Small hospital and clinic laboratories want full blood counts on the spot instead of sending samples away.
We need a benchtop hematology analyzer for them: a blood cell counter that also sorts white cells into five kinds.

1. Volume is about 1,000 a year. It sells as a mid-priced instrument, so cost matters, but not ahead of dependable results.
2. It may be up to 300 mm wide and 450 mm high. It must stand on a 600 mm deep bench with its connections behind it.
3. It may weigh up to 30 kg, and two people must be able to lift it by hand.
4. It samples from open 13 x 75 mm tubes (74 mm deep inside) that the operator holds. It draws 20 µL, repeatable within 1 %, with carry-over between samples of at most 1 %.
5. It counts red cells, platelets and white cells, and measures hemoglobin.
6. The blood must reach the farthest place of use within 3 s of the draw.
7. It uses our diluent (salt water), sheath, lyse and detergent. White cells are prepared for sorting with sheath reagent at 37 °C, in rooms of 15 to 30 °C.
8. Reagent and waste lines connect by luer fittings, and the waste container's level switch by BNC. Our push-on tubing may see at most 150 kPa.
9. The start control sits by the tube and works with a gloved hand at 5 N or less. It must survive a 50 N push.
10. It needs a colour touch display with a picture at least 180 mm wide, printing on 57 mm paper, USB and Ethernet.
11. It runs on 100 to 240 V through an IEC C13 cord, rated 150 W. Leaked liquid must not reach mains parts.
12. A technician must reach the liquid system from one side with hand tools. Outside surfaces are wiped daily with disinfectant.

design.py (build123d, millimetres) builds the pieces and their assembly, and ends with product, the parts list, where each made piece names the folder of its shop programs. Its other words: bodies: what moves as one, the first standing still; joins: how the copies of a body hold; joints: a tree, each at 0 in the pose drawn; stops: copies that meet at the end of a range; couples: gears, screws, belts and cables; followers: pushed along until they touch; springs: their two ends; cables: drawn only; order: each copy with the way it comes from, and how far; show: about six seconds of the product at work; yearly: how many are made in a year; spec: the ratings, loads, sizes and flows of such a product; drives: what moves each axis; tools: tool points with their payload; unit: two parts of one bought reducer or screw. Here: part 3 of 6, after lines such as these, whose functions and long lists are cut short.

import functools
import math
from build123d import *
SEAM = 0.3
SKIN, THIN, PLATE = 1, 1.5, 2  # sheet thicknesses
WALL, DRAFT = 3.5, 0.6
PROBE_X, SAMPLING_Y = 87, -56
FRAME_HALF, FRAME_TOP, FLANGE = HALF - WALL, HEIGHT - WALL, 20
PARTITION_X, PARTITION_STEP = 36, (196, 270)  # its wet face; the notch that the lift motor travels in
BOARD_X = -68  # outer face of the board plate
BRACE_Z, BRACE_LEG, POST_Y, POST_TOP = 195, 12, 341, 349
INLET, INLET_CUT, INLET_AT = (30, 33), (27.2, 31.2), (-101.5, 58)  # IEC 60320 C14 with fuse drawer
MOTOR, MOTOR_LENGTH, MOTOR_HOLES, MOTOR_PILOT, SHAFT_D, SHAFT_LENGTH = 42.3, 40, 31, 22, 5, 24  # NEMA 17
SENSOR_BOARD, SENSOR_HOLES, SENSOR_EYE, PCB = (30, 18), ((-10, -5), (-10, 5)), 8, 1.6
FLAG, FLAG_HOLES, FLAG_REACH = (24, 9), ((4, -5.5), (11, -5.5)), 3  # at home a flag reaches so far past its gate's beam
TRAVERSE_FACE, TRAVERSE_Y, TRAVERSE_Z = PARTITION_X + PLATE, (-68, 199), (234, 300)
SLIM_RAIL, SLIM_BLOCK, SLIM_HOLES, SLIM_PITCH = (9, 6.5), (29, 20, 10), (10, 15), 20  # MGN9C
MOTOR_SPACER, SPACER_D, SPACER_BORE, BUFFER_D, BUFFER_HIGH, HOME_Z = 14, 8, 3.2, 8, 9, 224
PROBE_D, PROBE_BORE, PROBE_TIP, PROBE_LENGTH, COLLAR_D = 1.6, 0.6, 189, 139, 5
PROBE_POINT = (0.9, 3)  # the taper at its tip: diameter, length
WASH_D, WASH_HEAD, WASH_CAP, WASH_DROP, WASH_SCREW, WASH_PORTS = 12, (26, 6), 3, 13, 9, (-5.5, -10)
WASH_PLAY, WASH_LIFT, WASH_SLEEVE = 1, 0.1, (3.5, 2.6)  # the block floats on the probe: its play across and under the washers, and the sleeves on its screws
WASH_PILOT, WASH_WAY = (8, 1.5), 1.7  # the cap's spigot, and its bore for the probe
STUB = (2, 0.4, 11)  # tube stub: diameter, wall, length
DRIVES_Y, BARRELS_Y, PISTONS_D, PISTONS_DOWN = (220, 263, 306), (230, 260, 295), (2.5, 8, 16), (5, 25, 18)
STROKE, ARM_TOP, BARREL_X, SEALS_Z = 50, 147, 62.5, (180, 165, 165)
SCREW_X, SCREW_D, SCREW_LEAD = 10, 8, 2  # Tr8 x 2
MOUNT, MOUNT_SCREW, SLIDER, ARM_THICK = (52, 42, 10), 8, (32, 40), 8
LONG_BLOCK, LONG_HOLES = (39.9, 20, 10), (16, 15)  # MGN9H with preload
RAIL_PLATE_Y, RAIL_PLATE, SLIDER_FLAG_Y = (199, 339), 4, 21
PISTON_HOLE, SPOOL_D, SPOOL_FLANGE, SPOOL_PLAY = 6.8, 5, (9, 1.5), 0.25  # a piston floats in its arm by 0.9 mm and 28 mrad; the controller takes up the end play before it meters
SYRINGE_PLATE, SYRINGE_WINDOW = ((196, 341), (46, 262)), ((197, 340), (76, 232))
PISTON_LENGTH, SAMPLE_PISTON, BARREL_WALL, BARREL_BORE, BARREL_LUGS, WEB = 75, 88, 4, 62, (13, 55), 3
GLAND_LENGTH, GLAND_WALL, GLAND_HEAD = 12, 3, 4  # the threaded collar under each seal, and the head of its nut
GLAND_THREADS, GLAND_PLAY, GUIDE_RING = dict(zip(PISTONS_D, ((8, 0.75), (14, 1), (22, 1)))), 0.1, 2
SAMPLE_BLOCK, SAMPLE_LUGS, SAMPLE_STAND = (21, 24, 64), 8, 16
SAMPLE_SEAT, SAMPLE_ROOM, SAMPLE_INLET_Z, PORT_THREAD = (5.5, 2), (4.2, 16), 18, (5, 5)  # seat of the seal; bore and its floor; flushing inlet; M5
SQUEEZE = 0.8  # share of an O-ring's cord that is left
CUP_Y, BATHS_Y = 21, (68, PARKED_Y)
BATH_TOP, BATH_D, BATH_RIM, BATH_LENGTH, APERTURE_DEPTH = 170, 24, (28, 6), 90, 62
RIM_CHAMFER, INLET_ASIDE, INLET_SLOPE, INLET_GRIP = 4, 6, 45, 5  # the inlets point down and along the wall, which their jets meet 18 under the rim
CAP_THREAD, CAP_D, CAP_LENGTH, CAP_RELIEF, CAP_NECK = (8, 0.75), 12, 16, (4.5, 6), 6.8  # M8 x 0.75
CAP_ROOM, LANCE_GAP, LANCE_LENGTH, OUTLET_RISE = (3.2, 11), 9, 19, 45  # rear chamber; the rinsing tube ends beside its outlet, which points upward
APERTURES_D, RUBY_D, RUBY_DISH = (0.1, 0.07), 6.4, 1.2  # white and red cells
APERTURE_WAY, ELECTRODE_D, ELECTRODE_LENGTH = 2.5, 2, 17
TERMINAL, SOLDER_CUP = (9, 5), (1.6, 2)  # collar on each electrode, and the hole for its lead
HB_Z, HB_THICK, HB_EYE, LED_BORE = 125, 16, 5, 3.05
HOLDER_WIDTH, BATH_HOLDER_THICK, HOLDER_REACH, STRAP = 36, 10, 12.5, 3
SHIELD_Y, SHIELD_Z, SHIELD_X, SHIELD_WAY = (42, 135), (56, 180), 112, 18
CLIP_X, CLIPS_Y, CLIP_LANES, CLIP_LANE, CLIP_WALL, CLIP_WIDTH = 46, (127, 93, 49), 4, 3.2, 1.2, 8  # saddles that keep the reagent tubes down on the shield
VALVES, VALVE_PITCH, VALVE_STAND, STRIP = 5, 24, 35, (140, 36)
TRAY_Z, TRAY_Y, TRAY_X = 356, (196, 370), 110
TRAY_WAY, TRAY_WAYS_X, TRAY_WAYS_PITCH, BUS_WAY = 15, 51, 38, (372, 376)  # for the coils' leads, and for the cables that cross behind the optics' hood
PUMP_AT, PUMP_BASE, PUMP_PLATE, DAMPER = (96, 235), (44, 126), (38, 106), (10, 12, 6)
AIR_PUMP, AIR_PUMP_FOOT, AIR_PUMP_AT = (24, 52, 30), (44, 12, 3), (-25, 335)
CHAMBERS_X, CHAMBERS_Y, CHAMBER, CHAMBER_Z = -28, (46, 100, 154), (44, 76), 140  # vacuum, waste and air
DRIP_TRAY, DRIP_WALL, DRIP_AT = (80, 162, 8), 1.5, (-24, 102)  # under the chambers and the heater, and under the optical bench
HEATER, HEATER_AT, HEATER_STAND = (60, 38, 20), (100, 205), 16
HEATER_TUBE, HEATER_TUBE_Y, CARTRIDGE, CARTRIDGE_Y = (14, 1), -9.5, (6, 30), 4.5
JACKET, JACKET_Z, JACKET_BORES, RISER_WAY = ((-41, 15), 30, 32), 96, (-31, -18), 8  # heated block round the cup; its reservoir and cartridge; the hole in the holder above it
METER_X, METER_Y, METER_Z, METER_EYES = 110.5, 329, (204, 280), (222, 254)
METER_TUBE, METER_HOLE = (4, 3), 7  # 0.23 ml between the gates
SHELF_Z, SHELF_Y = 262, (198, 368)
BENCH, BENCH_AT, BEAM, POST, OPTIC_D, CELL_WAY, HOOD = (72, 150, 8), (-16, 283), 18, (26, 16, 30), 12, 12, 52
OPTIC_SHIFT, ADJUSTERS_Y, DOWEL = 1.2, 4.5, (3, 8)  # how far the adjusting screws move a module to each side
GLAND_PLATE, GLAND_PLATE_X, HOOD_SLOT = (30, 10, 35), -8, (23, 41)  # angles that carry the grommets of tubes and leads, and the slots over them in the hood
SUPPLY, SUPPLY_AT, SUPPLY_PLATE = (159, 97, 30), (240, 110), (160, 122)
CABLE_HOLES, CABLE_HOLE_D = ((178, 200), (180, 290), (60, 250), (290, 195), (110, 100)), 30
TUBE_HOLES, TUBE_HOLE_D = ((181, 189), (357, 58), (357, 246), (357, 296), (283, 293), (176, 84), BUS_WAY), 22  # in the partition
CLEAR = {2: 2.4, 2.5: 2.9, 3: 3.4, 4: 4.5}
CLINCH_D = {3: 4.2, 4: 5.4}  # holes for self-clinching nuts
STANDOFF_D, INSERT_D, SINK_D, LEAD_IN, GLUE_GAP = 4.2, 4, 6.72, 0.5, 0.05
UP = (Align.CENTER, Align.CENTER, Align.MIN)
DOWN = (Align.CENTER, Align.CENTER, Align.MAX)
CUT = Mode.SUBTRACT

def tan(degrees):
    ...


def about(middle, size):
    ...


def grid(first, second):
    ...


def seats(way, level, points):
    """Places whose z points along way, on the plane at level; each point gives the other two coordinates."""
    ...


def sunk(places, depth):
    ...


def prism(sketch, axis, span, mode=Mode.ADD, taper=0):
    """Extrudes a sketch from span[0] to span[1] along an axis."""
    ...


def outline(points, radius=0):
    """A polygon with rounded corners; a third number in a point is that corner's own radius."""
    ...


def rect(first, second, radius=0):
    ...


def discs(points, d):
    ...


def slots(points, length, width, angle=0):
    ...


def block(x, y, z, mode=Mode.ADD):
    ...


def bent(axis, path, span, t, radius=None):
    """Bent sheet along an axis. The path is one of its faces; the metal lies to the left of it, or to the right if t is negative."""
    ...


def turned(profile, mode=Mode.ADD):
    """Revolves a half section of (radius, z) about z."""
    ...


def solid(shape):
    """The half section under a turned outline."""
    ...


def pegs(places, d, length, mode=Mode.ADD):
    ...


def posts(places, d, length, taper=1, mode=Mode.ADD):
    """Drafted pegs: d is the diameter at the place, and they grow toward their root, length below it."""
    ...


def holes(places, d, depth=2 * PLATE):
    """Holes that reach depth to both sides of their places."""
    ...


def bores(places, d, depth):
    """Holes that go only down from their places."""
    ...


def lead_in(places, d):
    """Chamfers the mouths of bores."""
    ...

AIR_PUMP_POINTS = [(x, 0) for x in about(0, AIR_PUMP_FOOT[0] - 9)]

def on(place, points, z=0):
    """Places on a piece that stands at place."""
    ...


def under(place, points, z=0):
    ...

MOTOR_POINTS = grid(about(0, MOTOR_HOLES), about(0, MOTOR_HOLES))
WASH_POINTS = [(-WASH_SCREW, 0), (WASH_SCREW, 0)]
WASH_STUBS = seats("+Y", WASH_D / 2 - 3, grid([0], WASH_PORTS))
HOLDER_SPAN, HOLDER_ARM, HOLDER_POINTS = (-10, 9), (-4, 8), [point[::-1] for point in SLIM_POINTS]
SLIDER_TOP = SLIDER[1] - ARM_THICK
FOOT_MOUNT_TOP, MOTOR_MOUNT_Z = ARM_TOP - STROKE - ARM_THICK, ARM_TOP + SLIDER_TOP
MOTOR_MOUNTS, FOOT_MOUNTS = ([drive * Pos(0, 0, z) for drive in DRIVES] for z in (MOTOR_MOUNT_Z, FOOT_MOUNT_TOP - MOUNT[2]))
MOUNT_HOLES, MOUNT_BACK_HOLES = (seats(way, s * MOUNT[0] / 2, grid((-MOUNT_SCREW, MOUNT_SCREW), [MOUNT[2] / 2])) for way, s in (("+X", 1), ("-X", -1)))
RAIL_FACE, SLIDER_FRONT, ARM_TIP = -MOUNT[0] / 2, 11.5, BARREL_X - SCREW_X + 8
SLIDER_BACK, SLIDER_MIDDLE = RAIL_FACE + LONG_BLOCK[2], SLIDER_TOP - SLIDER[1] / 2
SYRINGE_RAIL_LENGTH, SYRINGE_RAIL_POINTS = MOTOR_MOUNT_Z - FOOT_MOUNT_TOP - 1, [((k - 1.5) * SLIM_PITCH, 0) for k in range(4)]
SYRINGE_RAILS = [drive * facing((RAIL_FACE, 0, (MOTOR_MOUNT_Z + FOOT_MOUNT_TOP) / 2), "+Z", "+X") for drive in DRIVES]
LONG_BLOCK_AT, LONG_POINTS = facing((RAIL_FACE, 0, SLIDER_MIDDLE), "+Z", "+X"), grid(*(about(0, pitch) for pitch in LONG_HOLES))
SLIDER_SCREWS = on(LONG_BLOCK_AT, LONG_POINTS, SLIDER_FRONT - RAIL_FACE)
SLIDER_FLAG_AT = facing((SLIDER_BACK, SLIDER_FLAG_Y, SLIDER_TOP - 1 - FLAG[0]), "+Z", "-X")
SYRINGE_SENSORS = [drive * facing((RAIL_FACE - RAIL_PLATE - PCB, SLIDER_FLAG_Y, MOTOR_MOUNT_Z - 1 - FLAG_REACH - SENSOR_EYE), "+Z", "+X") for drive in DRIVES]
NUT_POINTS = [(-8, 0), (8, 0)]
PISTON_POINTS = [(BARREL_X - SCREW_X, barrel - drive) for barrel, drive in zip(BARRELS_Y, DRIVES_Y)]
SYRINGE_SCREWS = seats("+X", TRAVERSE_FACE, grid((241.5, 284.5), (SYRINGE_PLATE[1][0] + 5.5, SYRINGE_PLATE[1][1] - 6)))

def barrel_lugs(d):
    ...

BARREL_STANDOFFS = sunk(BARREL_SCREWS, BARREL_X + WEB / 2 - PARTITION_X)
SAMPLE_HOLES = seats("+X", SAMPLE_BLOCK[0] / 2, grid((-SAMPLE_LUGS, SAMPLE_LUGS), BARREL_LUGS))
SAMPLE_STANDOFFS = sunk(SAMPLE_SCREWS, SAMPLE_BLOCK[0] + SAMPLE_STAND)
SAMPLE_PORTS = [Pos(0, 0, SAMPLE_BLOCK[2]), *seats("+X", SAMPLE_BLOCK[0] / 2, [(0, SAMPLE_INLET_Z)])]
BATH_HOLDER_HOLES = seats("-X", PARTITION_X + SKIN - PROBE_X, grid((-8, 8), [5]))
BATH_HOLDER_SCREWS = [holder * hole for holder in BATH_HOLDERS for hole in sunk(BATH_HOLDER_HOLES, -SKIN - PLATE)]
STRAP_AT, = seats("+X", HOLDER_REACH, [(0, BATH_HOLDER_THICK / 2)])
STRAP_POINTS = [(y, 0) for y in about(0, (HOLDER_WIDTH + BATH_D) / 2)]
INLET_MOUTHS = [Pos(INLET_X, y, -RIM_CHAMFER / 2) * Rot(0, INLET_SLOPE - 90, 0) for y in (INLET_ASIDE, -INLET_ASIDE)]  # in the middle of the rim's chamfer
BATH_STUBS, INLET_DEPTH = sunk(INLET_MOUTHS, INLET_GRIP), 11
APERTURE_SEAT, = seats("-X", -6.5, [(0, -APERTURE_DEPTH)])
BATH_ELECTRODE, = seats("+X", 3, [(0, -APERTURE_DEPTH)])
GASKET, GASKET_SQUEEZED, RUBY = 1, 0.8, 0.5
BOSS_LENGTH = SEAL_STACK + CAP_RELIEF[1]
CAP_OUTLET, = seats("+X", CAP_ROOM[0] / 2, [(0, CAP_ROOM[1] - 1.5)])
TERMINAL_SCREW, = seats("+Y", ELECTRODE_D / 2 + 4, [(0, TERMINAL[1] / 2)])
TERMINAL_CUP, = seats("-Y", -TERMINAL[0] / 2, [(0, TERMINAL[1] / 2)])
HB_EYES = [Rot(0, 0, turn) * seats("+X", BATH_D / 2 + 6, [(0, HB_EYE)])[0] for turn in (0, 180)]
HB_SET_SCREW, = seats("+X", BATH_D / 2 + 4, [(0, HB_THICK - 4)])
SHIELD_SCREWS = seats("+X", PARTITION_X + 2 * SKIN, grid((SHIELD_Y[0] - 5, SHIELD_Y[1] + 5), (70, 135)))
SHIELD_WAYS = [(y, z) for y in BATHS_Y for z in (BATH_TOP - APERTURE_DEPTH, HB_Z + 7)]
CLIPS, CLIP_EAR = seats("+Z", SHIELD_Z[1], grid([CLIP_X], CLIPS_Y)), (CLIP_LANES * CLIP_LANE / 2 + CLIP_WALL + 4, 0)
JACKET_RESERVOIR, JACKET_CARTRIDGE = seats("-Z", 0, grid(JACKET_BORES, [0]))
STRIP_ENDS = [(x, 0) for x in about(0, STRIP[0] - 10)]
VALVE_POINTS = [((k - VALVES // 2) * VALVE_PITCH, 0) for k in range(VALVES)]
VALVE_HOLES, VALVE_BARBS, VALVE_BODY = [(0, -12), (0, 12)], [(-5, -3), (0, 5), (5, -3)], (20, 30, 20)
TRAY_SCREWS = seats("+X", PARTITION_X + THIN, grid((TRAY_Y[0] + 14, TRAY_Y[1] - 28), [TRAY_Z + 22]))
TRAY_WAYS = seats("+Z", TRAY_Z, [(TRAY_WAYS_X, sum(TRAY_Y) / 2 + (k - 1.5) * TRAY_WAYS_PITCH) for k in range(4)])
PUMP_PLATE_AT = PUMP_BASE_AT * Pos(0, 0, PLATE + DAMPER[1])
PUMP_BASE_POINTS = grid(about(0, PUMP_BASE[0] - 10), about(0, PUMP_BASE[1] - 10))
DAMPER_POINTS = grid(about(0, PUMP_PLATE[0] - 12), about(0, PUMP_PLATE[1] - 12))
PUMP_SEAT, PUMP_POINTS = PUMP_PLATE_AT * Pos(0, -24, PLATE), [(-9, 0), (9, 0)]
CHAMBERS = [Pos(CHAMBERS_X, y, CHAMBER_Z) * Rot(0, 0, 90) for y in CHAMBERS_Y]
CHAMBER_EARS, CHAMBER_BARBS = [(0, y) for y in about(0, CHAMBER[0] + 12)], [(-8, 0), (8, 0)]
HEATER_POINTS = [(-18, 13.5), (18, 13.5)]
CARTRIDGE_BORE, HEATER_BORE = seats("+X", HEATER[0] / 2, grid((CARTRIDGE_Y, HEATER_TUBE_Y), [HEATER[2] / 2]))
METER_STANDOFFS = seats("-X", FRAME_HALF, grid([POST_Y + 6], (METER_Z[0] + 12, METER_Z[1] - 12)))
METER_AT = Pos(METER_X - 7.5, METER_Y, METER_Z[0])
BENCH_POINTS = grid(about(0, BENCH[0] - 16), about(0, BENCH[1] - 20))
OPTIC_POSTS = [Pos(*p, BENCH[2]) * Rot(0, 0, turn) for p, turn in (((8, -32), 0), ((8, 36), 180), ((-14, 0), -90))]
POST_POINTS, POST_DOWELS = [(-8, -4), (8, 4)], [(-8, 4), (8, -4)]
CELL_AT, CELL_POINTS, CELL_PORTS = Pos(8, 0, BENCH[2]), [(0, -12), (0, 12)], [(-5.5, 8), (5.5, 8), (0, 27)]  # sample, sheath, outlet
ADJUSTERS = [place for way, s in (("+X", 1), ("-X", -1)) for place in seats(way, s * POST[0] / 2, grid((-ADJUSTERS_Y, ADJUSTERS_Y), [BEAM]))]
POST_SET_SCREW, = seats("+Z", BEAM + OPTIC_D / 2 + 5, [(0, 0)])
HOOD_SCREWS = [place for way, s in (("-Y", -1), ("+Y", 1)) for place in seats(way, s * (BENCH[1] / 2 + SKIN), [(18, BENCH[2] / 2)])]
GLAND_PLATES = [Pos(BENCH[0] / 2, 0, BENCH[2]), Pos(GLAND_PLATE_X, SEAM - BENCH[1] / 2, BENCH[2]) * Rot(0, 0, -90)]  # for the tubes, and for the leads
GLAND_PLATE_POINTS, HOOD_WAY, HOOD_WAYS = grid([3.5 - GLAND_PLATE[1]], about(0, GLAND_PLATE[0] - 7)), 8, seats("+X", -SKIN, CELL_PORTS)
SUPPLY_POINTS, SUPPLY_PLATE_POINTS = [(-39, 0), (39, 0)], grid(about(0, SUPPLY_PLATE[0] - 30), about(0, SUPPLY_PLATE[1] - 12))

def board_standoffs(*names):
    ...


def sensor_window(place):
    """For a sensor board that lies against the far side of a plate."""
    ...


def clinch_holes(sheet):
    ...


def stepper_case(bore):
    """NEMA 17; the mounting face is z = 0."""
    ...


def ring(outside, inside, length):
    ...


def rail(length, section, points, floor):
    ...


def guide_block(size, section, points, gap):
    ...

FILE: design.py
PROBE_SHAPE = [(PROBE_POINT[0] / 2, 0), (PROBE_D / 2, PROBE_POINT[1]), (PROBE_D / 2, PROBE_LENGTH)]


def make_probe():
    with BuildPart() as probe:
        turned(solid(PROBE_SHAPE))
        Hole(PROBE_BORE / 2)
    return probe.part


COLLAR_R, COLLAR_END = COLLAR_D / 2 - 0.015, HOLDER_ARM[0] - HOLDER_ARM[1]
COLLAR_SHAPE = [(COLLAR_R - 0.4, COLLAR_END), (COLLAR_R, COLLAR_END + 0.4), (COLLAR_R, 0), (3.5, 0), (3.5, 2)]


def make_probe_collar():
    with BuildPart() as collar:
        turned(solid(COLLAR_SHAPE))
        Hole((PROBE_D + GLUE_GAP) / 2)
    return collar.part


def oring(bore, cord):
    with BuildPart() as seal:
        Torus((bore + cord) / 2, cord / 2)
    return seal.part


def gland(d, cord):
    """Diameter and depth of the seat for an O-ring on a rod."""
    return round(d + 2 * SQUEEZE * cord, 1), round(1.35 * cord, 1)


WASH_SHAPE = [(WASH_D / 2 - 1, -WASH_DROP), (WASH_D / 2, 1 - WASH_DROP), (WASH_D / 2, 0), (WASH_HEAD[0] / 2, 0), (WASH_HEAD[0] / 2, WASH_HEAD[1])]
WASH_BORE, WASH_HOLE, WASH_SEAL_TOP = 2.2, WASH_SLEEVE[0] + WASH_PLAY, WASH_HEAD[1] - WASH_PILOT[1]
WASH_SLEEVE_LENGTH = WASH_HEAD[1] + WASH_CAP + WASH_LIFT


def make_wash_block():
    high, (seat, deep) = WASH_HEAD[1], gland(PROBE_D, 1)
    with BuildPart() as wash:
        turned(solid(WASH_SHAPE))
        Hole(WASH_BORE / 2)
        bores([Pos(0, 0, high)], *WASH_PILOT)
        bores([Pos(0, 0, WASH_SEAL_TOP)], seat, deep)
        turned([(0, WASH_SEAL_TOP), (seat / 2 + 0.25, WASH_SEAL_TOP), (0, WASH_SEAL_TOP - seat / 2 - 0.25)], CUT)  # lead-in for the seal
        holes(on(Location(), WASH_POINTS), WASH_HOLE, high)
        pegs(sunk(WASH_STUBS, 3), STUB[0] + GLUE_GAP, WASH_D, CUT)
    return wash.part


WASH_SPIGOT_R, WASH_FUNNEL = WASH_PILOT[0] / 2 - 0.025, 5
WASH_CAP_SHAPE = [(WASH_SPIGOT_R - 0.3, -WASH_PILOT[1]), (WASH_SPIGOT_R, 0.3 - WASH_PILOT[1]), (WASH_SPIGOT_R, 0), (WASH_HEAD[0] / 2, 0), (WASH_HEAD[0] / 2, WASH_CAP)]


def make_wash_cap():
    """Its spigot centres it on the seal, and its funnel leads the probe in."""
    with BuildPart() as cap:
        turned(solid(WASH_CAP_SHAPE))
        Hole(WASH_WAY / 2)
        turned([(0, WASH_CAP), (WASH_FUNNEL / 2, WASH_CAP), (0, WASH_CAP - WASH_FUNNEL / 2)], CUT)
        holes(on(Location(), WASH_POINTS), WASH_HOLE)
    return cap.part


def make_wash_sleeve():
    """The screw is tightened on it, and leaves block and cap free to follow the probe."""
    return ring(*WASH_SLEEVE, WASH_SLEEVE_LENGTH)


def make_tube_stub():
    return ring(STUB[0], STUB[0] - 2 * STUB[1], STUB[2])


# ================================================================ syringe drives
def make_syringe_plate():
    with BuildPart() as plate:
        prism(rect(*SYRINGE_PLATE, 3), "X", (PARTITION_X, TRAVERSE_FACE))
        for y in DRIVES_Y:
            prism(rect(about(y, SLIDER[0] + 2), (FOOT_MOUNT_TOP - 1, ARM_TOP + 1), 0.5), "X", (PARTITION_X, TRAVERSE_FACE), CUT)
        holes([mount * hole for mount in MOTOR_MOUNTS + FOOT_MOUNTS for hole in MOUNT_HOLES] + SYRINGE_SCREWS, CLEAR[3])
        holes(BARREL_STANDOFFS + SAMPLE_STANDOFFS, STANDOFF_D)
    return plate.part


def make_rail_plate():
    """Carries the three rails, and makes a box with the mounts and the syringe plate."""
    face = SCREW_X + RAIL_FACE
    with BuildPart() as plate:
        prism(rect(RAIL_PLATE_Y, (FOOT_MOUNT_TOP - MOUNT[2], MOTOR_MOUNT_Z + MOUNT[2]), 3), "X", (face - RAIL_PLATE, face))
        holes([mount * hole for mount in MOTOR_MOUNTS + FOOT_MOUNTS for hole in MOUNT_BACK_HOLES], CLEAR[3], RAIL_PLATE)
        for rail_at, sensor in zip(SYRINGE_RAILS, SYRINGE_SENSORS):
            holes(on(rail_at, SYRINGE_RAIL_POINTS) + on(sensor, SENSOR_HOLES, PCB), 3, RAIL_PLATE)
            sensor_window(sensor)
    return plate.part


def make_syringe_rail():
    return rail(SYRINGE_RAIL_LENGTH, SLIM_RAIL, SYRINGE_RAIL_POINTS, 3)


def make_syringe_block():
    return guide_block(LONG_BLOCK, SLIM_RAIL, LONG_POINTS, 2)


CAP_SINK, PILOT_BORE, NUT_BORE = (6, 3.2), MOTOR_PILOT + 0.1, 10.4
NUT_ROOM = (24, 7)  # takes the lead nut's flange at the top of the stroke
BEARING, BEARING_WAY = (8, 22, 7), 18  # bearing 608


def make_motor_mount():
    with BuildPart() as mount:
        Box(*MOUNT, align=UP)
        Hole(PILOT_BORE / 2)
        pegs([Location()], *NUT_ROOM, CUT)
        with Locations(*under(Location(), MOTOR_POINTS)):
            CounterBoreHole(CLEAR[3] / 2, CAP_SINK[0] / 2, CAP_SINK[1])
        lead_in([Pos(0, 0, MOUNT[2])], PILOT_BORE)
        bores(MOUNT_HOLES + MOUNT_BACK_HOLES, 3, 8)
    return mount.part


BEARING_SEAT = BEARING[1] - 0.02  # 22 N7, for a 608 bearing


def make_foot_mount():
    with BuildPart() as mount:
        Box(MOUNT[0], SLIDER[0], MOUNT[2], align=UP)
        with Locations((0, 0, MOUNT[2])):
            CounterBoreHole(BEARING_WAY / 2, BEARING_SEAT / 2, BEARING[2])
        lead_in([Pos(0, 0, MOUNT[2])], BEARING_SEAT)
        bores(MOUNT_HOLES + MOUNT_BACK_HOLES, 3, 8)
    return mount.part

def make_slider():
    """The piston's spool has play in the arm, so that the barrel alone guides the piston."""
    half, ear = SLIDER[0] / 2, SLIDER_FLAG_Y + SKIN / 2
    with BuildPart() as slider:
        prism(outline([(SLIDER_BACK, -half), (ARM_TIP, -half), (ARM_TIP, half), (6, half, 8), (-6, ear), (SLIDER_BACK, ear)]), "Z", (-ARM_THICK, SLIDER_TOP))
        block((SLIDER_FRONT, ARM_TIP), (-half, half), (0, SLIDER_TOP), CUT)
        Hole(NUT_BORE / 2)
        lead_in([Pos(0, 0, SLIDER_TOP)], NUT_BORE)
        bores(on(Location(), NUT_POINTS, SLIDER_TOP), 3, 7)
        bores(SLIDER_SCREWS, CLEAR[3], SLIDER_FRONT - SLIDER_BACK)
        bores(on(Location(), PISTON_POINTS), PISTON_HOLE, ARM_THICK)
        bores(on(SLIDER_FLAG_AT, FLAG_HOLES), 3, 5)
    return slider.part


def make_screw_stepper():
    return stepper_case(SCREW_D)


def make_lead_screw():
    r, end = SCREW_D / 2, FOOT_MOUNT_TOP - BEARING[2] - MOTOR_MOUNT_Z - MOUNT[2]
    with BuildPart() as screw:
        turned([(0, 4.1 - MOTOR_LENGTH), (r, 4.1 - MOTOR_LENGTH), (r, -end - 8), (r - 0.02, -end - 8), (r - 0.02, -end - 0.5), (r - 0.5, -end), (0, -end)])
    return screw.part


def make_lead_nut():
    r = SCREW_D / 2 + 0.05
    with BuildPart() as nut:
        turned([(r, 3.5), (11, 3.5), (11, 0), (5.1, 0), (5.1, -22), (r, -22)])
        holes(on(Location(), NUT_POINTS), 3.5)
    return nut.part


def make_bearing_outer():
    return ring(BEARING[1], 12.6, BEARING[2])


def make_bearing_inner():
    return ring(12.5, BEARING[0], BEARING[2])


PISTON_THREAD = 9.5


def piston(d, length):
    with BuildPart() as part:
        Cylinder(d / 2, length, align=UP)
        chamfer(part.edges().filter_by(GeomType.CIRCLE).sort_by(Axis.Z)[-1], LEAD_IN)
        pegs([Location()], 3, PISTON_THREAD, CUT)
    return part.part


def make_lyse_piston():
    return piston(PISTONS_D[1], PISTON_LENGTH)


def make_diluent_piston():
    return piston(PISTONS_D[2], PISTON_LENGTH)


PISTON_FOOT, FOOT_THREAD = (8, 15, 5), 7.2  # diameter, length, depth of the rod in it
ROD_PISTON = SAMPLE_PISTON - PISTON_FOOT[1] + PISTON_FOOT[2]


def make_piston_foot():
    with BuildPart() as foot:
        Cylinder(PISTON_FOOT[0] / 2, PISTON_FOOT[1], align=UP)
        pegs([Location()], 3, FOOT_THREAD, CUT)
        bores([Pos(0, 0, PISTON_FOOT[1])], PISTONS_D[0] + GLUE_GAP, PISTON_FOOT[2])
    return foot.part


SPOOL_LENGTH = ARM_THICK + SPOOL_PLAY
SPOOL_SHAPE = [(SPOOL_D / 2 - 0.2, 0), (SPOOL_D / 2, -0.2), (SPOOL_D / 2, -SPOOL_LENGTH), (SPOOL_FLANGE[0] / 2, -SPOOL_LENGTH), (SPOOL_FLANGE[0] / 2, -SPOOL_LENGTH - SPOOL_FLANGE[1])]


def make_piston_spool():
    """Screwed tight against the washer under a piston; washer and flange hold the arm loosely between them."""
    with BuildPart() as spool:
        turned(solid(SPOOL_SHAPE))
        Hole(SPACER_BORE / 2)
    return spool.part


def make_sample_piston():
    with BuildPart() as rod:
        Cylinder(PISTONS_D[0] / 2, ROD_PISTON, align=UP)
        chamfer(rod.edges().filter_by(GeomType.CIRCLE).sort_by(Axis.Z)[-1], 0.3)
    return rod.part


GLAND_TAPPED = GLAND_LENGTH - 3.5


def barrel_outside(d):
    """z = 0 is the lower wall of the seal's seat."""
    r, collar, top = d / 2 + BARREL_WALL, GLAND_THREADS[d][0] / 2 + GLAND_WALL, BARREL_BORE + d / 2 + BARREL_WALL
    with BuildPart() as outside:
        turned(solid([(collar, -GLAND_LENGTH), (collar, 0), (r, collar - r), (r, BARREL_BORE + 1), (2.6, top), (1.6, top + 1), (1.6, top + 5), (2.1, top + 5), (1.4, top + 9)]))
        prism(rect(about(0, 2 * r + 13), (BARREL_LUGS[0] - 5, BARREL_LUGS[1] + 5), 3), "X", about(0, WEB))
        holes(barrel_lugs(d), CLEAR[3])
    return outside.part


def barrel_room(d):
    """The half section of what the barrel holds: the thread's core, lead-in, seat of seal and guide ring, drafted bore, cone and nozzle."""
    (seat, deep), (size, pitch), r, top = gland(d, 2), GLAND_THREADS[d], d / 2 + 0.3, BARREL_BORE + d / 2
    core, shoulder = (size - pitch) / 2, deep + GUIDE_RING
    return solid([(core, -GLAND_LENGTH), (core, GLAND_TAPPED - GLAND_LENGTH), (seat / 2, -2), (seat / 2, shoulder), (r + (BARREL_BORE - shoulder) * tan(DRAFT), shoulder),
                  (r, BARREL_BORE), (0.65, top), (0.8, top + BARREL_WALL + 9)])


GLAND_MOUTH, = seats("-Z", -GLAND_LENGTH, [(0, 0)])


def barrel(d):
    with BuildPart() as part:
        add(barrel_outside(d))
        turned(barrel_room(d), CUT)
        bores([GLAND_MOUTH], GLAND_THREADS[d][0], GLAND_TAPPED)
    return part.part


def make_small_barrel():
    return barrel(PISTONS_D[1])


def make_large_barrel():
    return barrel(PISTONS_D[2])


def make_sample_barrel():
    """Diluent comes in just over the bore's floor and leaves at the top, so that each flush clears the whole bore."""
    (size, pitch), (room, floor), (port, port_deep) = GLAND_THREADS[PISTONS_D[0]], SAMPLE_ROOM, PORT_THREAD
    core, z = (size - pitch) / 2, GLAND_TAPPED - GLAND_LENGTH
    with BuildPart() as body:
        block(about(0, SAMPLE_BLOCK[0]), about(0, SAMPLE_BLOCK[1]), (-GLAND_LENGTH, SAMPLE_BLOCK[2]))
        bores([GLAND_MOUTH], size, GLAND_TAPPED)
        turned([(0, z), (core, z), (0, z + core * tan(31))], CUT)
        bores([GLAND_MOUTH], SAMPLE_SEAT[0], GLAND_LENGTH + SAMPLE_SEAT[1])
        Hole((PISTONS_D[0] + GLAND_PLAY) / 2)
        bores(SAMPLE_PORTS[:1], room, SAMPLE_BLOCK[2] - floor)
        bores(SAMPLE_PORTS, port, port_deep)
        bores(SAMPLE_PORTS[1:], 2, SAMPLE_BLOCK[0] / 2)
        bores(SAMPLE_HOLES, CLEAR[3], SAMPLE_BLOCK[0])
    return body.part


def make_sample_seal():
    """Drawn free, into rod and seat. Its outer wall is clamped between the seat's floor and the bush, so it can't travel with the rod."""
    r, out, high = PISTONS_D[0] / 2, SAMPLE_SEAT[0] / 2, SAMPLE_SEAT[1]
    with BuildPart() as seal:
        turned([(r + 0.05, 0), (out + 0.1, 0), (out + 0.1, high), (out - 0.5, high), (out - 0.5, 1.2), (r + 0.5, 1.2), (r + 0.4, high - 0.2), (r - 0.15, high - 0.2), (r - 0.15, 0.8)])
    return seal.part


FITTING = (8, 3, 10)  # across, height of the hexagon, height to the barb's tip


def make_barb_fitting():
    across_flats, high, tip = FITTING
    with BuildPart() as fitting:
        with BuildSketch():
            RegularPolygon(across_flats / 2, 6, major_radius=False)
        extrude(amount=high)
        turned(solid([(PORT_THREAD[0] / 2, -3.5), (PORT_THREAD[0] / 2, high), (1, high), (1, tip - 3), (1.4, tip - 3), (0.9, tip)]))
        Hole(0.55)
    return fitting.part


GLAND_NECK, GLAND_THREAD_END = (-GLAND_LENGTH, 1.5 - GLAND_LENGTH), -6.5
SEAT_PLAY = dict(zip(PISTONS_D, (0.05, 0.25, 0.25)))  # of bush and ring in the milled seat and the moulded ones


def seal_seat(d):
    return SAMPLE_SEAT if d == PISTONS_D[0] else gland(d, 2)


def gland_shape(d):
    """From the nose down, without the thread's relief."""
    r, nose = GLAND_THREADS[d][0] / 2, (seal_seat(d)[0] - SEAT_PLAY[d]) / 2
    return [(nose - 0.2, 0), (nose, -0.2), (nose, GLAND_THREAD_END), (r - 0.5, GLAND_THREAD_END), (r, GLAND_THREAD_END - 0.5), (r, -GLAND_LENGTH),
            (r + GLAND_WALL, -GLAND_LENGTH), (r + GLAND_WALL, -GLAND_LENGTH - GLAND_HEAD)]


def gland_neck(d):
    size, pitch = GLAND_THREADS[d]
    return size - 1.6 * pitch


def gland_bush(d):
    """Its nose is centred by the seal's seat, its knurled head lands on the barrel, and its bore guides the piston."""
    r, neck = GLAND_THREADS[d][0] / 2, gland_neck(d) / 2
    with BuildPart() as bush:
        turned(solid(gland_shape(d)))
        turned([(neck, GLAND_NECK[0]), (r, GLAND_NECK[0]), (r, GLAND_NECK[1]), (neck, GLAND_NECK[1])], CUT)
        Hole((d + GLAND_PLAY) / 2)
        lead_in(sunk([GLAND_MOUTH], -GLAND_HEAD), d + GLAND_PLAY)
    return bush.part


def make_seal_bush():
    return gland_bush(PISTONS_D[0])


def make_lyse_bush():
    return gland_bush(PISTONS_D[1])


def make_diluent_bush():
    return gland_bush(PISTONS_D[2])


def guide_ring(d):
    """Backs the O-ring where the drafted bore is too wide to."""
    return ring(gland(d, 2)[0] - SEAT_PLAY[d], d + GLAND_PLAY, GUIDE_RING)


def make_lyse_ring():
    return guide_ring(PISTONS_D[1])


def make_diluent_ring():
    return guide_ring(PISTONS_D[2])


# ================================================================ baths and their shield
NIPPLE_R, NIPPLE_BORE, BATH_R = 2, 1.8, BATH_D / 2 - 0.05
VESSEL_SHAPE = [(NIPPLE_R, -BATH_LENGTH), (NIPPLE_R, 7 - BATH_LENGTH), (BATH_R, 16 - BATH_LENGTH), (BATH_R, -BATH_RIM[1]), (BATH_RIM[0] / 2, -BATH_RIM[1]),
                (BATH_RIM[0] / 2, -RIM_CHAMFER), (BATH_RIM[0] / 2 - RIM_CHAMFER, 0)]
VESSEL_BORES = ((16, 33), (10, 73.5))  # diameter and depth; each ends in a cone of 118 degrees


def vessel():
    turned(solid(VESSEL_SHAPE))
    Hole(NIPPLE_BORE / 2)
    for d, deep in VESSEL_BORES:
        turned([(0, 0), (d / 2, 0), (d / 2, -deep), (0, -deep - d / 2 * tan(31))], CUT)
    holes(INLET_MOUTHS, STUB[0] + GLUE_GAP, INLET_DEPTH)


def make_mixing_cup():
    with BuildPart() as cup:
        vessel()
    return cup.part


def make_counting_bath():
    with BuildPart() as bath:
        vessel()
        pegs([APERTURE_SEAT], CAP_D + 2 * GLUE_GAP, 8, CUT)
        holes([APERTURE_SEAT], APERTURE_WAY, 3)
        pegs([BATH_ELECTRODE], ELECTRODE_D + GLUE_GAP, 12, CUT)
    return bath.part


def make_aperture_boss():
    """Cemented into the bath; the cap's head lands on it when the gaskets are squeezed by a fifth."""
    return ring(CAP_D, CAP_THREAD[0], BOSS_LENGTH)


CAP_SHAPE = [(3.5, 0), (CAP_THREAD[0] / 2, 0.5), (CAP_THREAD[0] / 2, CAP_RELIEF[0]), (CAP_NECK / 2, CAP_RELIEF[0]), (CAP_NECK / 2, CAP_RELIEF[1]), (CAP_D / 2, CAP_RELIEF[1]), (CAP_D / 2, CAP_LENGTH)]


def make_aperture_cap():
    """Screws into the boss by its knurled head and presses the ruby between its gaskets. Liquid comes in by the lance, sweeps the ruby and leaves by the stub at the side."""
    with BuildPart() as cap:
        turned(solid(CAP_SHAPE))
        Hole((STUB[0] + GLUE_GAP) / 2)
        pegs([Location()], *CAP_ROOM, CUT)
        pegs(sunk([CAP_OUTLET], CAP_ROOM[0] / 2), STUB[0] + GLUE_GAP, CAP_D, CUT)
    return cap.part


def make_rinse_lance():
    """Also the rear electrode: the gas that it makes leaves by the outlet beside its tip."""
    return ring(STUB[0], STUB[0] - 2 * STUB[1], LANCE_LENGTH)


def make_aperture_gasket():
    return ring(RUBY_D, APERTURE_WAY, GASKET)


def ruby(d):
    """Dished from behind, so that the bore is as long as it is wide."""
    with BuildPart() as jewel:
        turned([(d / 2, 0), (RUBY_D / 2, 0), (RUBY_D / 2, RUBY), (RUBY_DISH / 2, RUBY), (d / 2, d)])
    return jewel.part


def make_white_aperture():
    return ruby(APERTURES_D[0])


def make_red_aperture():
    return ruby(APERTURES_D[1])


def make_electrode():
    with BuildPart() as pin:
        Cylinder(ELECTRODE_D / 2, ELECTRODE_LENGTH, align=UP)
    return pin.part


def make_electrode_terminal():
    """The lead is soldered into it off the bath; its set screw lets go of the pin or lance."""
    with BuildPart() as terminal:
        Cylinder(TERMINAL[0] / 2, TERMINAL[1], align=UP)
        Hole((ELECTRODE_D + GLUE_GAP) / 2)
        bores([TERMINAL_SCREW], 3, TERMINAL_SCREW.position.Y)
        holes([TERMINAL_CUP], *SOLDER_CUP)
    return terminal.part


def fork(back, reach, half):
    """Open toward +x, round a bath."""
    r = BATH_D / 2
    with BuildSketch(mode=Mode.PRIVATE) as sketch:
        add(outline([(back, -half), (reach, -half), (reach, -r - LEAD_IN), (reach - LEAD_IN, -r), (0, -r), (0, r), (reach - LEAD_IN, r), (reach, r + LEAD_IN), (reach, half), (back, half)]))
        Circle(r, mode=CUT)
    return sketch.sketch


def make_bath_holder():
    """With its strap off, the bath slides out to the wet side."""
    with BuildPart() as holder:
        prism(fork(PARTITION_X + SKIN - PROBE_X, HOLDER_REACH, HOLDER_WIDTH / 2), "Z", (0, BATH_HOLDER_THICK))
        bores(BATH_HOLDER_HOLES + on(STRAP_AT, STRAP_POINTS), 3, 8)
        holes([JACKET_RESERVOIR], RISER_WAY, BATH_HOLDER_THICK)
        lead_in([JACKET_RESERVOIR, JACKET_RESERVOIR * Pos(0, 0, -BATH_HOLDER_THICK) * Rot(180, 0, 0)], RISER_WAY)
    return holder.part


def make_bath_strap():
    with BuildPart() as strap:
        prism(rect(about(0, HOLDER_WIDTH + 1), about(0, BATH_HOLDER_THICK), 1), "Z", (0, STRAP))
        holes(on(Location(), STRAP_POINTS), CLEAR[3])
        holes([Location()], 4)
    return strap.part


def make_hemoglobin_holder():
    with BuildPart() as holder:
        prism(Rot(0, 0, -90) * fork(-BATH_D / 2 - 4, 8, BATH_D / 2 + 6), "Z", (0, HB_THICK))
        holes(HB_EYES, LED_BORE, 8)
        holes([HB_SET_SCREW], 3, 6)
    return holder.part


def make_led():
    """3 mm lamp or photodiode; the flange stands on z = 0."""
    with BuildPart() as led:
        turned([(0, 0), (1.9, 0), (1.9, 1), (1.5, 1), (1.5, 5.16, 1.45), (0, 5.16)])
        block((-1.5, 1.5), (-0.25, 0.25), (-3, 0))
    return led.part


def make_shield():
    (y0, y1), (z0, z1), x = SHIELD_Y, SHIELD_Z, PARTITION_X
    with BuildPart() as shield:
        prism(rect((y0 - 13, y1 + 13), (z0 + 2, z1 - 2)) + rect((6, y0), (BATH_TOP - 22, z1 - 2)), "X", (x, x + SKIN))
        bent("Y", [(SHIELD_X - SKIN - SEAM, z0), (x, z0), (x, z1), (SHIELD_X - SKIN - SEAM, z1)], (y0 + SKIN + SEAM, y1 - SKIN - SEAM), -SKIN)
        prism(slots([(PROBE_X, sum(BATHS_Y) / 2)], 56, 10, 90), "Z", (z1 - SKIN, z1), CUT)  # probe
        for y in (about(BATHS_Y[0], 26), about(BATHS_Y[1] + INLET_ASIDE, 16)):  # reagent tubes
            prism(rect((55, 73), y, 4), "Z", (z1 - SKIN, z1), CUT)
        clinch_holes("Shield-1")
        prism(discs(grid([PROBE_X], BATHS_Y), 10) + slots([(56, sum(SHIELD_Y) / 2)], 76, 20, 90), "Z", (z0, z0 + SKIN), CUT)  # drains, rinse and vacuum
        prism(discs(SHIELD_WAYS, SHIELD_WAY), "X", (x, x + SKIN), CUT)
        holes(SHIELD_SCREWS + BATH_HOLDER_SCREWS, CLEAR[3])
    return shield.part


def make_shield_cover():
    (y0, y1), x = SHIELD_Y, PARTITION_X + SKIN
    with BuildPart() as cover:
        bent("Z", [(x + SKIN, y0 - 8.5), (x + SKIN, y0), (SHIELD_X, y0), (SHIELD_X, y1), (x + SKIN, y1), (x + SKIN, y1 + 8.5)], SHIELD_Z, SKIN)
        block((x, x + 2 * SKIN), (y0 - 12, y0 + SKIN), (BATH_TOP - 24, SHIELD_Z[1]), CUT)  # clears the cup's holder
        block((x, x + 2 * SKIN), (y0 - 12, y0 - 4), (JACKET_Z - 1.5, JACKET_Z + JACKET[2] + 1.5), CUT)  # passes the cup's jacket
        holes(SHIELD_SCREWS, CLEAR[3])
    return cover.part


def make_tube_clip():
    half, high = CLIP_LANES * CLIP_LANE / 2, CLIP_LANE + CLIP_WALL
    with BuildPart() as clip:
        prism(outline([(-half - CLIP_WALL, 0), (-half, 0), (-half, CLIP_LANE, 1), (half, CLIP_LANE, 1), (half, 0), (CLIP_EAR[0] + 4, 0), (CLIP_EAR[0] + 4, CLIP_WALL),
                       (half + CLIP_WALL, CLIP_WALL), (half + CLIP_WALL, high, 2), (-half - CLIP_WALL, high, 2)]), "Y", about(0, CLIP_WIDTH))
        holes([Pos(CLIP_EAR)], CLEAR[3])
    return clip.part


# ================================================================ valves, pump, chambers, heater and metering tube
def make_valve_strip():
    with BuildPart() as strip:
        with BuildSketch():
            RectangleRounded(*STRIP, 3)
            with Locations(*VALVE_POINTS):
                Circle(8.3, mode=CUT)
                with Locations(*VALVE_HOLES):
                    Circle(CLEAR[3] / 2, mode=CUT)
            with Locations(*STRIP_ENDS):
                Circle(CLEAR[3] / 2, mode=CUT)
        extrude(amount=PLATE)
    return strip.part


VALVE_TOP = 18


def strip_unit(barbs):
    with BuildPart() as unit:
        Box(*VALVE_BODY, align=DOWN)
        Cylinder(8, VALVE_TOP - 6, align=UP)
        pegs(on(Location(), barbs), 2.4, VALVE_TOP)
        bores(on(Location(), barbs, VALVE_TOP), 1.4, 8)
        bores(on(Location(), VALVE_HOLES), 3, 6)
    return unit.part


def make_valve():
    return strip_unit(VALVE_BARBS)


def make_pressure_sensor():
    return strip_unit(VALVE_BARBS[::2])


def make_dosing_pump():
    return strip_unit(VALVE_BARBS[::2])


def make_valve_tray():
    x, z = PARTITION_X, TRAY_Z
    with BuildPart() as tray:
        bent("Y", [(x, z + 30), (x, z), (TRAY_X, z)], TRAY_Y, THIN)
        bent("Y", [(TRAY_X - 10, z + THIN), (TRAY_X + 3, z + THIN), (TRAY_X + 3, z - 12)], TRAY_Y, -THIN)
        prism(rect(about(BUS_WAY[0], TUBE_HOLE_D + 8), (z + 6.5, z + 40), 6), "X", (x, x + THIN), CUT)
        holes(TRAY_WAYS, TRAY_WAY)
        holes(TRAY_SCREWS, CLEAR[3])
        holes(board_standoffs("valve"), STANDOFF_D)
    return tray.part


def make_pump_base():
    with BuildPart() as plate:
        prism(rect(about(0, PUMP_BASE[0]), about(0, PUMP_BASE[1]), 3) - discs(grid((-13, 13), (-30, -10)), 6), "Z", (0, PLATE))
        holes(on(Location(), PUMP_BASE_POINTS), CLEAR[3])
        holes(on(Location(), DAMPER_POINTS), CLINCH_D[3])
    return plate.part


def make_pump_plate():
    with BuildPart() as plate:
        prism(rect(about(0, PUMP_PLATE[0]), about(0, PUMP_PLATE[1]), 4), "Z", (0, PLATE))
        holes(on(Location(), DAMPER_POINTS) + on(PUMP_PLATE_AT.inverse() * PUMP_SEAT, PUMP_POINTS), CLEAR[3])
    return plate.part


def make_damper():
    with BuildPart() as damper:
        Cylinder(DAMPER[0] / 2, DAMPER[1], align=UP)
        Cylinder(1.5, DAMPER[2], align=DOWN)
        bores([Pos(0, 0, DAMPER[1])], 3, 5)
    return damper.part


PUMP_BODY, PUMP_HEAD, PUMP_MOTOR, PUMP_AXIS = (30, 28, 38), 14, (33, 54), 20
PUMP_BARBS = seats("-Y", -PUMP_BODY[1] / 2 - 7, grid((-7, 7), [PUMP_BODY[2] + 6]))


def make_pump_body():
    with BuildPart() as body:
        prism(rect(about(0, PUMP_BODY[0]), about(0, PUMP_BODY[1]), 2), "Z", (0, PUMP_BODY[2]))
        bores(under(Location(), PUMP_POINTS), 3, 6)
    return body.part


def make_pump_head():
    z = PUMP_BODY[2]
    with BuildPart() as head:
        prism(rect(about(0, PUMP_BODY[0]), about(0, PUMP_BODY[1]), 2), "Z", (z, z + PUMP_HEAD))
        pegs(on(Location(), grid((-11, 11), (-10, 10)), z + PUMP_HEAD), 5, 1.6)
        pegs(sunk(PUMP_BARBS, 7), 3.2, 7)
        bores(PUMP_BARBS, 1.8, 9)
    return head.part


def make_pump_motor():
    d, length = PUMP_MOTOR
    with BuildPart() as motor:
        turned([(0, 0), (d / 2, 0), (d / 2, length, 1.5), (5, length), (5, length + 3), (0, length + 3)])
        block((-13, -9), (-3, 3), (length, length + 3))
    return motor.part


AIR_BARBS = seats("-Y", -AIR_PUMP[1] / 2 - 7, grid((-6, 6), [AIR_PUMP[2] - 8]))


def make_air_pump():
    with BuildPart() as pump:
        prism(rect(about(0, AIR_PUMP[0]), (0, AIR_PUMP[2]), 3), "Y", about(0, AIR_PUMP[1]))
        prism(rect(about(0, AIR_PUMP_FOOT[0]), about(0, AIR_PUMP_FOOT[1]), 3), "Z", (0, AIR_PUMP_FOOT[2]))
        holes(on(Location(), AIR_PUMP_POINTS), CLEAR[3])
        pegs(sunk(AIR_BARBS, 7), 3.2, 7)
        bores(AIR_BARBS, 1.8, 9)
    return pump.part


def drip_form(wall=0):
    """The tray's outside, or with a wall the room in it."""
    wide, long, high = DRIP_TRAY
    with BuildPart() as form:
        prism(rect(about(0, wide - 2 * wall), about(0, long - 2 * wall), 6 - wall), "Z", (high, wall), taper=3)
        fillet(form.faces().sort_by(Axis.Z)[0].edges(), 2.5 - wall)
    return form.part


def make_drip_tray():
    """Holds 80 ml. Rubber mounts or nylon washers shut its holes."""
    with BuildPart() as tray:
        add(drip_form())
        add(drip_form(DRIP_WALL), mode=CUT)
        holes(on(Location(), BENCH_POINTS), CLEAR[3])
    return tray.part


CHAMBER_WALL, CHAMBER_RIM, BARB = 2, 2.5, (4.4, 2, 7)


def chamber_outside():
    r, deep = CHAMBER[0] / 2, CHAMBER[1]
    low = r - deep * tan(1)
    with BuildPart() as outside:
        turned([(0, 0), (r, 0), (low, 10 - deep), (BARB[0] / 2 + 0.2, -deep), (BARB[0] / 2, -deep - BARB[2]), (0, -deep - BARB[2])])
        prism(discs([(0, 0)], 2 * r + 6) + slots([(0, 0)], 2 * r + 22, 12, 90), "Z", (0, CHAMBER_RIM))
        holes(on(Location(), CHAMBER_EARS), CLEAR[3])
    return outside.part


def chamber_room():
    r, deep = CHAMBER[0] / 2 - CHAMBER_WALL, CHAMBER[1]
    return [(0, CHAMBER_RIM), (r, CHAMBER_RIM), (r - deep * tan(1), 11.5 - deep), (BARB[1] / 2 + 0.15, 2 - deep), (BARB[1] / 2, -deep - BARB[2]), (0, -deep - BARB[2])]


def make_chamber():
    with BuildPart() as chamber:
        add(chamber_outside())
        turned(chamber_room(), CUT)
    return chamber.part


def lid_bores(mode=Mode.ADD):
    posts(on(Location(), CHAMBER_BARBS, CHAMBER_WALL + BARB[2]), BARB[1], CHAMBER_WALL + BARB[2], mode=mode)


def make_chamber_lid():
    r = CHAMBER[0] / 2
    with BuildPart() as lid:
        Cylinder(r + 2, CHAMBER_WALL, align=UP)
        turned([(r - CHAMBER_WALL - 0.1, 0), (r - CHAMBER_WALL - 0.3, -2), (r - CHAMBER_WALL - 1.5, -2), (r - CHAMBER_WALL - 1.6, 0)])  # locating lip
        posts(on(Location(), CHAMBER_BARBS, CHAMBER_WALL + BARB[2]), BARB[0], BARB[2])
        lid_bores(CUT)
    return lid.part


def make_chamber_bracket():
    x, z = BOARD_X + PLATE, CHAMBER_Z
    with BuildPart() as bracket:
        bent("Y", [(x, z - 20), (x, z), (CHAMBERS_X + 35, z)], (CHAMBERS_Y[0] - 30, CHAMBERS_Y[-1] + 30), -THIN)
        holes(CHAMBERS, CHAMBER[0] + 0.5)
        clinch_holes("Chamber bracket-1")
    return bracket.part


def make_heater_block():
    with BuildPart() as heater:
        Box(*HEATER, align=UP)
        bores([HEATER_BORE], HEATER_TUBE[0] + 2 * GLUE_GAP, HEATER[0])
        holes(on(Location(), HEATER_POINTS), CLEAR[3], HEATER[2])
        bores([CARTRIDGE_BORE], CARTRIDGE[0] + GLUE_GAP, CARTRIDGE[1])
    return heater.part


def make_heater_tube():
    """Keeps 6 ml of diluent warm between two tests."""
    return ring(HEATER_TUBE[0], HEATER_TUBE[0] - 2 * HEATER_TUBE[1], HEATER[0])


SPIGOT_R, HEATER_WAY = HEATER_TUBE[0] / 2 - HEATER_TUBE[1] - 0.1, 2
HEATER_NIPPLE = [(SPIGOT_R - 0.3, -2), (SPIGOT_R, -1.7), (SPIGOT_R, 0), (HEATER_TUBE[0] / 2, 0), (HEATER_TUBE[0] / 2, 2), (NIPPLE_R, 2), (NIPPLE_R, 9)]


def make_heater_nipple():
    with BuildPart() as nipple:
        turned(solid(HEATER_NIPPLE))
        Hole(HEATER_WAY / 2)
    return nipple.part


def make_cup_jacket():
    """Keeps the cup, and the sheath reagent that is dosed into it, at 37 C."""
    x, wide, high = JACKET
    with BuildPart() as jacket:
        prism(rect(x, about(0, wide), 3), "Z", (0, high))
        Hole(BATH_R + 2 * GLUE_GAP)
        holes([JACKET_RESERVOIR], HEATER_TUBE[0] + 2 * GLUE_GAP, high)
        holes([JACKET_CARTRIDGE], CARTRIDGE[0] + GLUE_GAP, high)
    return jacket.part


def make_jacket_tube():
    """Keeps three doses of 1 ml warm."""
    return ring(HEATER_TUBE[0], HEATER_TUBE[0] - 2 * HEATER_TUBE[1], JACKET[2])


def make_cartridge():
    with BuildPart() as cartridge:
        Cylinder(CARTRIDGE[0] / 2, CARTRIDGE[1], align=DOWN)
    return cartridge.part


def make_meter_guard():
    (z0, z1), x = METER_Z, METER_X
    with BuildPart() as guard:
        block((x - THIN, x), (METER_Y - 11, POST_Y + 12), (z0 + 2 * THIN, z1 - 2 * THIN))
        bent("Y", [(x - 15, z0), (x, z0), (x, z1), (x - 15, z1)], about(METER_Y, 22), THIN)
        holes([METER_AT, METER_AT * Pos(0, 0, z1 - z0)], METER_HOLE)
        holes(sunk(METER_STANDOFFS, x - FRAME_HALF), CLEAR[3])
        clinch_holes("Meter guard-1")
        prism(rect(about(METER_Y, 16), (METER_EYES[0] - 5, METER_EYES[1] + 5), 1), "X", (x - THIN, x), CUT)
    return guard.part


METER_LENGTH = METER_Z[1] - METER_Z[0] + 14


def make_metering_tube():
    return ring(*METER_TUBE, METER_LENGTH)


def grommet(bore, hole, sheet, lip):
    r = hole / 2
    with BuildPart() as part:
        turned([(bore / 2, -1), (r + lip, -1), (r + lip, 0), (r, 0), (r, sheet), (r + lip, sheet), (r + lip, sheet + 1), (bore / 2, sheet + 1)])
    return part.part


def make_grommet():
    return grommet(METER_TUBE[0] - 0.2, METER_HOLE, THIN, 0.8)


def make_hood_grommet():
    return grommet(HOOD_WAY - 2, HOOD_WAY, SKIN, 1)


def make_cable_grommet():
    return grommet(CABLE_HOLE_D - 4, CABLE_HOLE_D, PLATE, 2)


def make_tube_grommet():
    return grommet(TUBE_HOLE_D - 4, TUBE_HOLE_D, PLATE, 2)


def make_shield_grommet():
    return grommet(SHIELD_WAY - 3, SHIELD_WAY, PLATE + SKIN, 1.5)


def make_tray_grommet():
    return grommet(TRAY_WAY - 3, TRAY_WAY, THIN, 1.5)


def make_edge_trim():
    """Guards the tubes that pass the partition's notch."""
    x, y = PARTITION_X - PLATE / 2, PARTITION_STEP[0]
    with BuildPart() as trim:
        prism(rect(about(x, PLATE + 2.4), (y - 1.2, y + 5), 1) - rect(about(x, PLATE - 0.2), (y, y + 6)), "Z", (TRAVERSE_Z[1] + 2, TRAY_Z - 2))
    return trim.part


def make_port():
    """Bulkhead luer fitting with its colour ring; z = 0 is the rear frame's outer face."""
    with BuildPart() as port:
        turned([(0.9, 13), (3.6, 13), (3.6, 11.5), (2.6, 11.5), (2.6, 5), (4.6, 5), (4.6, 2), (6, 2), (6, 0), (3, 0), (3, -8), (1.6, -8), (1.6, -14), (0.9, -14)])
    return port.part

def make_level_socket():
    with BuildPart() as socket:
        turned([(0, 4), (4, 4), (4, 13), (4.8, 13), (4.8, 2), (6.3, 2), (6.3, 0), (5, 0), (5, -9), (1, -9), (1, -13), (0, -13)])
    return socket.part


# ================================================================ optical bench
def make_optics_shelf():
    x0, x1, z = BOARD_X + PLATE, PARTITION_X - PLATE, SHELF_Z - PLATE
    with BuildPart() as shelf:
        bent("Y", [(x0, z + 18), (x0, z), (x1, z), (x1, z + 18)], SHELF_Y, PLATE)
        clinch_holes("Optics shelf-1")
    return shelf.part


def make_optical_base():
    with BuildPart() as base:
        Box(*BENCH, align=UP)
        holes(on(Location(), BENCH_POINTS) + [hole for post in OPTIC_POSTS for hole in on(post, POST_POINTS)], CLEAR[3], BENCH[2])
        holes(on(CELL_AT, CELL_POINTS), 3, BENCH[2])
        holes([CELL_AT], CELL_WAY, BENCH[2])
        lead_in([CELL_AT], CELL_WAY)
        holes([hole for post in OPTIC_POSTS for hole in on(post, POST_DOWELS)], DOWEL[0] - 0.01, BENCH[2])
        bores(sunk(HOOD_SCREWS, SKIN), 3, 7)
        holes([hole for plate in GLAND_PLATES for hole in on(plate, GLAND_PLATE_POINTS)], 3, BENCH[2])
    return base.part


OPTIC_SLOT = (about(0, OPTIC_D + 2 * OPTIC_SHIFT), (BEAM - OPTIC_D / 2, BEAM + OPTIC_D / 2 + 0.2), 4.5)
DOWEL_HOLE = (DOWEL[0] + 0.03, DOWEL[1] / 2 + 1)


def make_optic_post():
    """Two pairs of opposed screws shift and turn the module on the slot's floor, across the upright stream; it slides to focus, and the upper screw locks it."""
    with BuildPart() as post:
        Box(*POST, align=UP)
        prism(rect(*OPTIC_SLOT), "Y", about(0, POST[1]), CUT)
        bores(ADJUSTERS, 3, POST[0] / 2)
        bores(under(Location(), POST_POINTS), 3, 6.5)
        bores(under(Location(), POST_DOWELS), *DOWEL_HOLE)
        holes([POST_SET_SCREW], 4, 7)
    return post.part


OPTIC_LENGTHS = (36, 20, 20)  # laser, forward and side detector


def optic(length):
    with BuildPart() as module:
        Cylinder(OPTIC_D / 2 - 0.02, length, align=DOWN)
        bores([Location()], 6, 2)
    return module.part


def make_laser():
    return optic(OPTIC_LENGTHS[0])


def make_detector():
    return optic(OPTIC_LENGTHS[1])


CELL_BARBS = seats("+X", 15, CELL_PORTS)


def make_flow_cell():
    with BuildPart() as cell:
        prism(rect((-7, 7), (-16, 16), 3), "Z", (0, 4))
        block((-6, 6), (-8, 8), (4, 12))
        Cylinder(CELL_WAY / 2 - 0.01, 3, align=DOWN)  # pilot
        block((-2, 2), (-2, 2), (12, 24))  # quartz cuvette
        pegs([Pos(0, 0, 24)], 8, 6)
        pegs(sunk(CELL_BARBS, 12), 2.4, 12)
        holes(on(Location(), CELL_POINTS), CLEAR[3], 5)
    return cell.part


def make_gland_plate():
    """Stays on the bench with its tubes or leads, and shuts a slot of the hood against light."""
    wide, foot, high = GLAND_PLATE
    with BuildPart() as plate:
        bent("Y", [(-foot, 0), (0, 0), (0, high)], about(0, wide), SKIN)
        holes(on(Location(), GLAND_PLATE_POINTS), CLEAR[3])
        holes(HOOD_WAYS, HOOD_WAY)
    return plate.part


def make_optics_hood():
    """Its slots are open below, so that it lifts off a bench that is connected and running."""
    x, y = BENCH[0] / 2 + SEAM, BENCH[1] / 2
    with BuildPart() as hood:
        bent("Y", [(-x, 0), (-x, HOOD), (x, HOOD), (x, 0)], about(0, 2 * (y - SKIN)), SKIN)
        bent("X", [(-y, 0), (-y, HOOD), (y, HOOD), (y, 0)], about(0, 2 * (x - SKIN)), SKIN)
        holes(HOOD_SCREWS, CLEAR[3])
        prism(rect(about(0, HOOD_SLOT[0]), (-5, HOOD_SLOT[1]), 3), "X", (x, x + SKIN), CUT)
        prism(rect(about(GLAND_PLATE_X, HOOD_SLOT[0]), (-5, HOOD_SLOT[1]), 3), "Y", (-y - SKIN, -y), CUT)
    return hood.part


# ================================================================ supply and boards
SUPPLY_TERMINALS = [Pos(SUPPLY[0] / 2 - 6, 30 - 10 * k, 18) for k in range(7)]  # L, N, earth, two minus, two plus


def make_supply():
    with BuildPart() as supply:
        Box(*SUPPLY, align=UP)
        block((SUPPLY[0] / 2 - 14, SUPPLY[0] / 2), about(0, SUPPLY[1]), (18, SUPPLY[2]), CUT)
        prism(slots(grid((-50, -10, 30), range(-36, 37, 8)), 30, 3), "Z", (SUPPLY[2] - 1, SUPPLY[2]), CUT)
        bores(SUPPLY_TERMINALS, 7, 1)
        bores(under(Location(), SUPPLY_POINTS), 3, 4)
    return supply.part


def make_supply_plate():
    with BuildPart() as plate:
        prism(rect(about(0, SUPPLY_PLATE[0]), about(0, SUPPLY_PLATE[1]), 3), "Z", (-PLATE, 0))
        holes(on(Location(), SUPPLY_POINTS + SUPPLY_PLATE_POINTS), CLEAR[3])
    return plate.part


INLET_TABS = seats("-Z", -26, [(-7, -3), (0, -9), (7, -3)])  # fused live, earth, neutral
ROCKER_TABS = seats("-Z", -19, [(0, -3.5), (0, 3.5)])


def snap_in(bezel, cutout, deep):
    """Bezel, body and the two catches of a part that snaps into the rear frame; y points down."""
    w, h = (size - 0.2 for size in cutout)
    prism(rect(about(0, bezel[0]), about(0, bezel[1]), 1), "Z", (0, 2))
    prism(rect(about(0, w), about(0, h), 0.6), "Z", (-deep, 0))
    for s in (-1, 1):
        prism(outline([(s * h / 2, -PLATE), (s * (h / 2 + 0.6), -PLATE), (s * h / 2, -9)]), "X", (-2, 2))


def make_inlet():
    with BuildPart() as inlet:
        snap_in(INLET, INLET_CUT, 22)
        prism(outline([(-12, 4), (12, 4), (12, -7), (7, -12), (-7, -12), (-12, -7)]), "Z", (-15, 2), CUT)
        for x, y in ((-7, -2), (0, -6), (7, -2)):
            block(about(x, 2), about(y, 4), (-15, -1))
        prism(rect((-12, 12), (5.5, 14.5)) - rect((-11.5, 11.5), (6, 14)), "Z", (0.5, 2), CUT)  # fuse drawer
        block((-2.5, 2.5), (5.5, 7.5), (0.5, 2), CUT)
        pegs(sunk(INLET_TABS, 4), 3, 4)
    return inlet.part
